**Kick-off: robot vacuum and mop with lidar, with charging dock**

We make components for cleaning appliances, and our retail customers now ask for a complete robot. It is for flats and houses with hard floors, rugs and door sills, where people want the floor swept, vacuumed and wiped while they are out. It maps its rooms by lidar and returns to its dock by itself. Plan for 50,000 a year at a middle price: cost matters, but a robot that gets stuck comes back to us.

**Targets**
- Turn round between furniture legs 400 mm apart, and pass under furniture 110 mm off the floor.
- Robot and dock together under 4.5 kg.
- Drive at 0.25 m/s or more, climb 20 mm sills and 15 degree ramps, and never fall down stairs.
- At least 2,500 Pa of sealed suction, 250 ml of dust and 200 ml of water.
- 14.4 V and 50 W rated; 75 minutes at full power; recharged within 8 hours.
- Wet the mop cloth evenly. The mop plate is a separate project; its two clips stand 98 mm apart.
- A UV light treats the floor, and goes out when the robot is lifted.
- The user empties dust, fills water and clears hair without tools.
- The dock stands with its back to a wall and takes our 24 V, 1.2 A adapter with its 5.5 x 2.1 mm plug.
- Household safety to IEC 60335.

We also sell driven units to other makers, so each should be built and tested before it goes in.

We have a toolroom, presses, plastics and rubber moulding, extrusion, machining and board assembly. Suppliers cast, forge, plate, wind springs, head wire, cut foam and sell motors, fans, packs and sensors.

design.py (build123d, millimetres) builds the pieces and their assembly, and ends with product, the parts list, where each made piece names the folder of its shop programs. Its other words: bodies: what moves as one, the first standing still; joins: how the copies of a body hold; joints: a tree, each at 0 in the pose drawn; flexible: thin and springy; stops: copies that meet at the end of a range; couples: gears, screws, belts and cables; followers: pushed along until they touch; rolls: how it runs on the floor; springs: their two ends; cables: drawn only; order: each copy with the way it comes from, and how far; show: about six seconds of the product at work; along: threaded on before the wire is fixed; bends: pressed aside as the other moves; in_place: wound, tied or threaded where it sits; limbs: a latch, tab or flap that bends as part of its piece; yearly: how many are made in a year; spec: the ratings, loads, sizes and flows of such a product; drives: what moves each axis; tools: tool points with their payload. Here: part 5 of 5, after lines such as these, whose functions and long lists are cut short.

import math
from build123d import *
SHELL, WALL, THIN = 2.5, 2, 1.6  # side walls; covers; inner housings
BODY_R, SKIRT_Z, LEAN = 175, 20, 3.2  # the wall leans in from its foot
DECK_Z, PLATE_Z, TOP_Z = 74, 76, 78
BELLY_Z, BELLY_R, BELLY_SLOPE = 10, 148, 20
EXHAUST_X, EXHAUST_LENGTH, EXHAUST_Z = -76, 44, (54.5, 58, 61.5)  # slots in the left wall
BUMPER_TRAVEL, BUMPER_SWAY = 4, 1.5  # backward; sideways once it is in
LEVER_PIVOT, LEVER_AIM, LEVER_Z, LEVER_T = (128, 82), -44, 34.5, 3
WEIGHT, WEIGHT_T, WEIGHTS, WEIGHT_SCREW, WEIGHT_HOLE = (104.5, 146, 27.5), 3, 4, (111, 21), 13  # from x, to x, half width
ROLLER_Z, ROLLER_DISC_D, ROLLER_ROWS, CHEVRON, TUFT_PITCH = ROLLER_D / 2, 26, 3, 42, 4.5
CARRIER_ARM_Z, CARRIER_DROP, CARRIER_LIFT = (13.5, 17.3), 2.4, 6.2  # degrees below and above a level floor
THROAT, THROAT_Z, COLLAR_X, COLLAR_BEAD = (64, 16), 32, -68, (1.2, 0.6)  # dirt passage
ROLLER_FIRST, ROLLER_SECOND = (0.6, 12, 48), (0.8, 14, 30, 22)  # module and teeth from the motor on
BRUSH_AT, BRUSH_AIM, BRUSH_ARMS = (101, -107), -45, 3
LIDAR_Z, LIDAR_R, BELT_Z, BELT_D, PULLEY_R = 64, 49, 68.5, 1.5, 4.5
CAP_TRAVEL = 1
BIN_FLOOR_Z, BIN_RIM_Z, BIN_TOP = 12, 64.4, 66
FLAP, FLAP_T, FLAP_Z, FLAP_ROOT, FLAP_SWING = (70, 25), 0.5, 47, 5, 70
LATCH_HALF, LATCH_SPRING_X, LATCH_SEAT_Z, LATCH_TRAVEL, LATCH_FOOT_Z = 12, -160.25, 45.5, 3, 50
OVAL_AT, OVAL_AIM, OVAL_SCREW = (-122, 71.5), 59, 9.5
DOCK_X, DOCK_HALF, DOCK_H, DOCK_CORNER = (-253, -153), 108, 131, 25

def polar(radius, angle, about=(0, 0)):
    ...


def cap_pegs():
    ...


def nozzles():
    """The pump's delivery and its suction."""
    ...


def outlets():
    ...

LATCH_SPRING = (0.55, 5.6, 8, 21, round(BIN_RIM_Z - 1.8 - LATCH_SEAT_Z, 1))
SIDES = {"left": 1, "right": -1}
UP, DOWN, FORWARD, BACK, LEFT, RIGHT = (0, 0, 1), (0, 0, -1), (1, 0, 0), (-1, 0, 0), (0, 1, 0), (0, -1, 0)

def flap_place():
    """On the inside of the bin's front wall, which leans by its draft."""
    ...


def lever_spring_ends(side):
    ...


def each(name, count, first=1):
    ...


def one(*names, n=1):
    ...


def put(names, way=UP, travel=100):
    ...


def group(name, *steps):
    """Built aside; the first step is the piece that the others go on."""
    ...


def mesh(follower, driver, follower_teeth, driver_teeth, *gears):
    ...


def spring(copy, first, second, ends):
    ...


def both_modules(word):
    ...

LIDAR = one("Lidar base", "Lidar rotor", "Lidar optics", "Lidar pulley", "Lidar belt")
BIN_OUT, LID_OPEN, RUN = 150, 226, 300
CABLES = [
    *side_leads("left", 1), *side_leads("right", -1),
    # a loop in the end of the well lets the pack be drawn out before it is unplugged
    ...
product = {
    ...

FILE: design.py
    "stops": [
        *both_modules("stops"),
        {"joint": "carrier", "at": -CARRIER_DROP, "between": one("Carrier", "Bottom cover")},
        {"joint": "carrier", "at": CARRIER_LIFT, "between": one("Carrier", "Chassis")},
        {"joint": "bumper", "at": 0, "between": one("Bumper strip", "Bottom cover")},
        {"joint": "bumper", "at": -BUMPER_TRAVEL, "between": one("Bumper", "Chassis")},
        {"joint": "lidar cap", "at": 0, "between": one("Lidar cap", "Top cover")},
        {"joint": "lidar cap", "at": -CAP_TRAVEL, "between": one("Lidar cap", "Lidar base")},
        {"joint": "bin latch", "at": 0, "between": one("Bin latch", "Tank lid")},
        {"joint": "bin latch", "at": LATCH_TRAVEL, "between": one("Bin latch", "Bin")},
        *[{"joint": "bin lid", "at": angle, "between": one("Bin lid", "Bin")} for angle in (0, LID_OPEN)],
    ],
    "couples": [
        *both_modules("couples"),
        mesh("idler", "roller", *ROLLER_SECOND[2:], *one("Idler gear", "Socket gear")),
        mesh("cluster", "idler", *ROLLER_SECOND[1:3], *one("Cluster gear", "Idler gear")),
        mesh("roller rotor", "cluster", *ROLLER_FIRST[1:], *one("Roller pinion", "Cluster gear")),
        {"follows": "lidar pulley", "drive": "lidar", "between": one("Lidar pulley", "Lidar rotor"), "belt": "Lidar belt-1"},
    ],
    "followers": [*both_modules("followers"), *[{"joint": f"{hand} lever", "between": [f"Bumper lever-{n}", "Bumper-1"], "toward": -1} for n, hand in enumerate(SIDES, 1)],
                  {"joint": "tank pins", "between": one("Tank pins", "Tank pads"), "toward": 1}],
    "limbs": [{"name": "inlet flap", "of": "Inlet flap-1", "box": [(-FLAP[0], -FLAP[1] - 1, -1), (FLAP[0], -FLAP_ROOT, 2)], "range": [0, FLAP_SWING],
               "at": tuple((flap_place() * Pos(0, -FLAP_ROOT, FLAP_T)).position), "axis": LEFT}],
    "springs": [
        *both_modules("springs"),
        *[spring(f"Lever spring-{n}", "frame", f"{hand} lever", lever_spring_ends(side)) for n, (hand, side) in enumerate(SIDES.items(), 1)],
        *[spring(f"Cap spring-{n}", "frame", "lidar cap", [(*peg, LIDAR_Z + WALL), (*peg, DECK_Z - WALL)]) for n, peg in enumerate(cap_pegs(), 1)],
        spring("Latch spring-1", "bin", "bin latch", [(LATCH_SPRING_X, 0, LATCH_SEAT_Z + rise) for rise in (0, LATCH_SPRING[-1])]),
    ],
    "bends": [*[one("Bellows", other) for other in ("Chassis", "Bin", "Duct")], *[one("Lid seal", other) for other in ("Bin", "Tank lid")], *[[tuft, "Tyre-2"] for tuft in each("Tuft", BRUSH_ARMS)]],
    "drives": [
        *both_modules("drives"),
        {"joint": "roller", "by": one("Roller motor", "Roller rotor"), "rated": 0.05, "peak": 0.22, "speed": 8100},
        {"joint": "side brush", "by": one("Brush gearmotor", "Brush shaft"), "rated": 0.03, "peak": 0.1, "speed": 1980},
        {"joint": "lidar", "by": one("Lidar base", "Lidar pulley"), "rated": 0.004, "peak": 0.015, "speed": 1800},
        {"joint": "blower", "by": one("Blower", "Impeller"), "rated": 0.012, "peak": 0.03, "speed": 108000},
    ],
    "tools": [{"on": "Bin-1", "at": (-129, 0, 38), "payload_kg": 0.3}],  # a full tank and a full dust chamber
    "rolls": {"along": FORWARD, "wheels": [["left wheel", "Tyre-1"], ["right wheel", "Tyre-2"], ["caster roller", "Caster roller-1"]]},
    "cables": CABLES,
    "order": [
        {"put": one("Chassis")},
        put(each("Cliff housing", 4)), put(each("Cliff pane", 8), UP, 20), put(each("Eye board", 4)), put(each("Eye screw", 4)),
        *both_modules("order"),
        put(one("Brush gearmotor", "Brush shaft")), put(each("Gearmotor screw", 2)),
        group("caster", one("Caster fork"), put(one("Caster stem"), UP, 20), put(one("Caster roller"), DOWN, 30), put(one("Caster pin"), LEFT, 45)),
        put(["@caster"], DOWN, 50), put(one("Caster clip"), BACK, 10),
        *[put([plate]) for plate in each("Counterweight", WEIGHTS)], put(each("Weight screw", 2)),
        put(one("UV board"), DOWN, 30), put(each("UV screw", 2), DOWN, 30),
        put(each("Bumper lever", 2)), put(each("Lever washer", 2)), put(each("Lever screw", 2)), put(each("Lever spring", 2)),
        *[{"put": [f"Bumper sensor-{n}"], "path": [(*polar(1.2, side * (LEVER_AIM - 90)), 0), (0, 0, 100)]} for n, side in enumerate(SIDES.values(), 1)], put(each("Sensor screw", 2)),
        group("blower", one("Blower", "Impeller"), put(one("Blower pad"), DOWN, 20), put(one("Blower pad", n=2), UP, 10)), put(["@blower"]),
        group("duct", one("Duct"), put(one("Duct lid"), UP, 20)), put(["@duct"]), put(each("Duct screw", 3)), put(one("Outlet seal"), BACK, 100),
        put(one("Speaker")), put(one("Reset switch")), put(one("Tank contact", "Tank pins")),
        put(one("Main board")), put(each("Board screw", 4)),
        put(LIDAR), put(each("Lidar screw", 3)), put(each("Cap spring", 3)), put(one("Lidar cap")),
        group("bumper", one("Bumper"), put(one("Bumper band"), FORWARD, 120), put(one("Front window"), BACK, 20), put(one("Side window"), LEFT, 25),
              put(one("Eye divider"), LEFT, 20), put(one("Eye board", n=5), LEFT, 25), put(one("Wall eye screw"), LEFT, 25)),
        put(["@bumper"]),
        group("pump", one("Pump"), put(each("Hose", 2), DOWN, 15)),
        group("tank lid", one("Tank lid"), put(each("Bin magnet", 2), UP, 10), put(one("Fill plug"), UP, 10)),
        group("bin lid", one("Bin lid"), put(one("Filter cover"), UP, 15), put(one("Lid seal"), DOWN, 20), put(one("Filter", "Filter edge"), DOWN, 20)),
        group("bin", one("Bin"), put(one("Channel plate"), DOWN, 20), put(each("Plate screw", 6), DOWN, 20), put(["@pump"], UP, 55), put(one("Tank pads"), UP, 15), put(one("Inlet flap"), UP, 50),
              put(one("Latch spring"), UP, 30), put(one("Bin latch"), UP, 40), put(["@bin lid"], UP, 30), put(["@tank lid"], UP, 60)),
        put(["@bin"], BACK, BIN_OUT),
        group("top", one("Top cover"), put(each("Charging strip", 2), DOWN, 60), put(each("Charging screw", 2), DOWN, 60), put(each("Dock receiver", 2), DOWN, 60), put(each("Bin sensor", 2), DOWN, 60),
              put(one("Button pad"), UP, 20), put(one("Top plate"), UP, 20)),
        put(["@top"]),
        # the top now holds cap and bumper, and the robot is turned on its back for the rest
        put(each("Top screw", 6), DOWN), put(one("Bumper strip"), DOWN, 40), put(each("Strip screw", 8), DOWN, 30),
        group("gear cover", one("Gear cover"), put(one("Idler pin"), LEFT, 15)),
        group("gear case", one("Gear case"), put(one("Drive bearing outer", "Drive bearing inner"), RIGHT, 20), put(one("Cluster pin"), RIGHT, 20),
              put(one("Roller motor", "Roller rotor"), LEFT, 20), put(each("Roller motor screw", 2), RIGHT, 20), put(one("Roller pinion"), RIGHT, 20), put(one("Socket gear"), RIGHT, 20),
              put(one("Idler gear"), RIGHT, 20), put(one("Cluster gear"), RIGHT, 20), put(["@gear cover"], RIGHT, 20), put(each("Gear cover screw", 3), RIGHT, 20)),
        group("carrier", one("Carrier"), put(["@gear case"], RIGHT, 50), put(each("Lug screw", 2), RIGHT, 20), put(one("Bellows"), BACK, 30)),
        put(["@carrier"], DOWN, 60), put(each("Battery pad", 2), DOWN, 60), put(one("Battery"), DOWN, 60),
        put(one("Bottom cover"), DOWN, 40), put(each("Cover screw", 6) + each("Rear cover screw", 2), DOWN, 30),
        group("end cap", one("End cap"), put(one("Idle bearing outer", "Idle bearing inner"), RIGHT, 10)),
        group("roller", one("Roller tube"), put(each("Vane", ROLLER_ROWS) + each("Bristle row", ROLLER_ROWS), LEFT, 180), put(one("Drive end"), RIGHT, 15), put(one("Idle end"), LEFT, 15),
              put(one("Roller pin"), LEFT, 20), put(["@end cap"], LEFT, 15)),
        {"put": ["@roller"], "path": [(0, 4.5, 0), (0, 0, -60)]},
        group("guard", one("Guard"), put(one("Blade"), DOWN, 10)), put(["@guard"], DOWN, 30),
        group("side brush", one("Side brush"), {"put": each("Tuft", BRUSH_ARMS), "in_place": "poured"}),  # the tufts lie in the mould first, and the hub is injected round them
        put(["@side brush"], DOWN, 20),
        group("dock", one("Dock body"), put(each("Dock foot", 4), DOWN, 10), put(one("Dock front")), put(each("Dock front screw", 2)),
              {"put": each("Dock contact", 2), "path": [(-14, 0, 0), (0, 0, 100)]}, put(each("Contact screw", 2)),
              put(one("Dock board")), put(one("Beacon baffle")), put(each("Dock board screw", 4)), put(one("Dock cap")), put(each("Dock cap screw", 2), DOWN, 120)),
        put(["@dock"], BACK),
    ],
    "show": [
        {"move": {"lidar": 540}, "light": True, "seconds": 0.8, "steady": True},
        {"move": {"roll": RUN, "dock": RUN, "lidar": 2160, "side brush": 1440, "roller": 2880, "blower": 7200, "inlet flap": FLAP_SWING}, "seconds": 2.6, "steady": True},
        {"move": {"bumper": -BUMPER_TRAVEL, "lidar": 2340, "side brush": 1620, "roller": 3240}, "seconds": 0.3, "steady": True},
        {"move": {"bumper": 0, "lidar": 2520, "side brush": 1800, "roller": 3600}, "seconds": 0.3, "steady": True},
        {"move": {"roll": 0, "dock": 0, "lidar": 3960, "side brush": 2880, "roller": 5760, "blower": 14400}, "seconds": 2.2, "steady": True},
    ],
    "spec": {
        "grams": 3800,
        "size": [None, 2 * BODY_R, DOCK_H],
        "volts": 14.4,
        "watts": 50,
        "flows": [
            {"of": "air", "in": (COLLAR_X + 3, 0, THROAT_Z), "out": (EXHAUST_X, 135, EXHAUST_Z[1]), "open": {"inlet flap": FLAP_SWING}, "bore": 5},
            {"of": "water", "in": (*OVAL_AT, BIN_FLOOR_Z + 1), "out": (*nozzles()[1], BIN_FLOOR_Z + 2), "bore": 0.8},
            # the clip-on mop plate and cloth that the outlets wet are left off
            *[{"of": "water", "in": (*nozzles()[0], BIN_FLOOR_Z + 2), "out": (*outlet, BELLY_Z + 0.5), "bore": 0.8} for outlet in outlets()],
        ],
    },
}
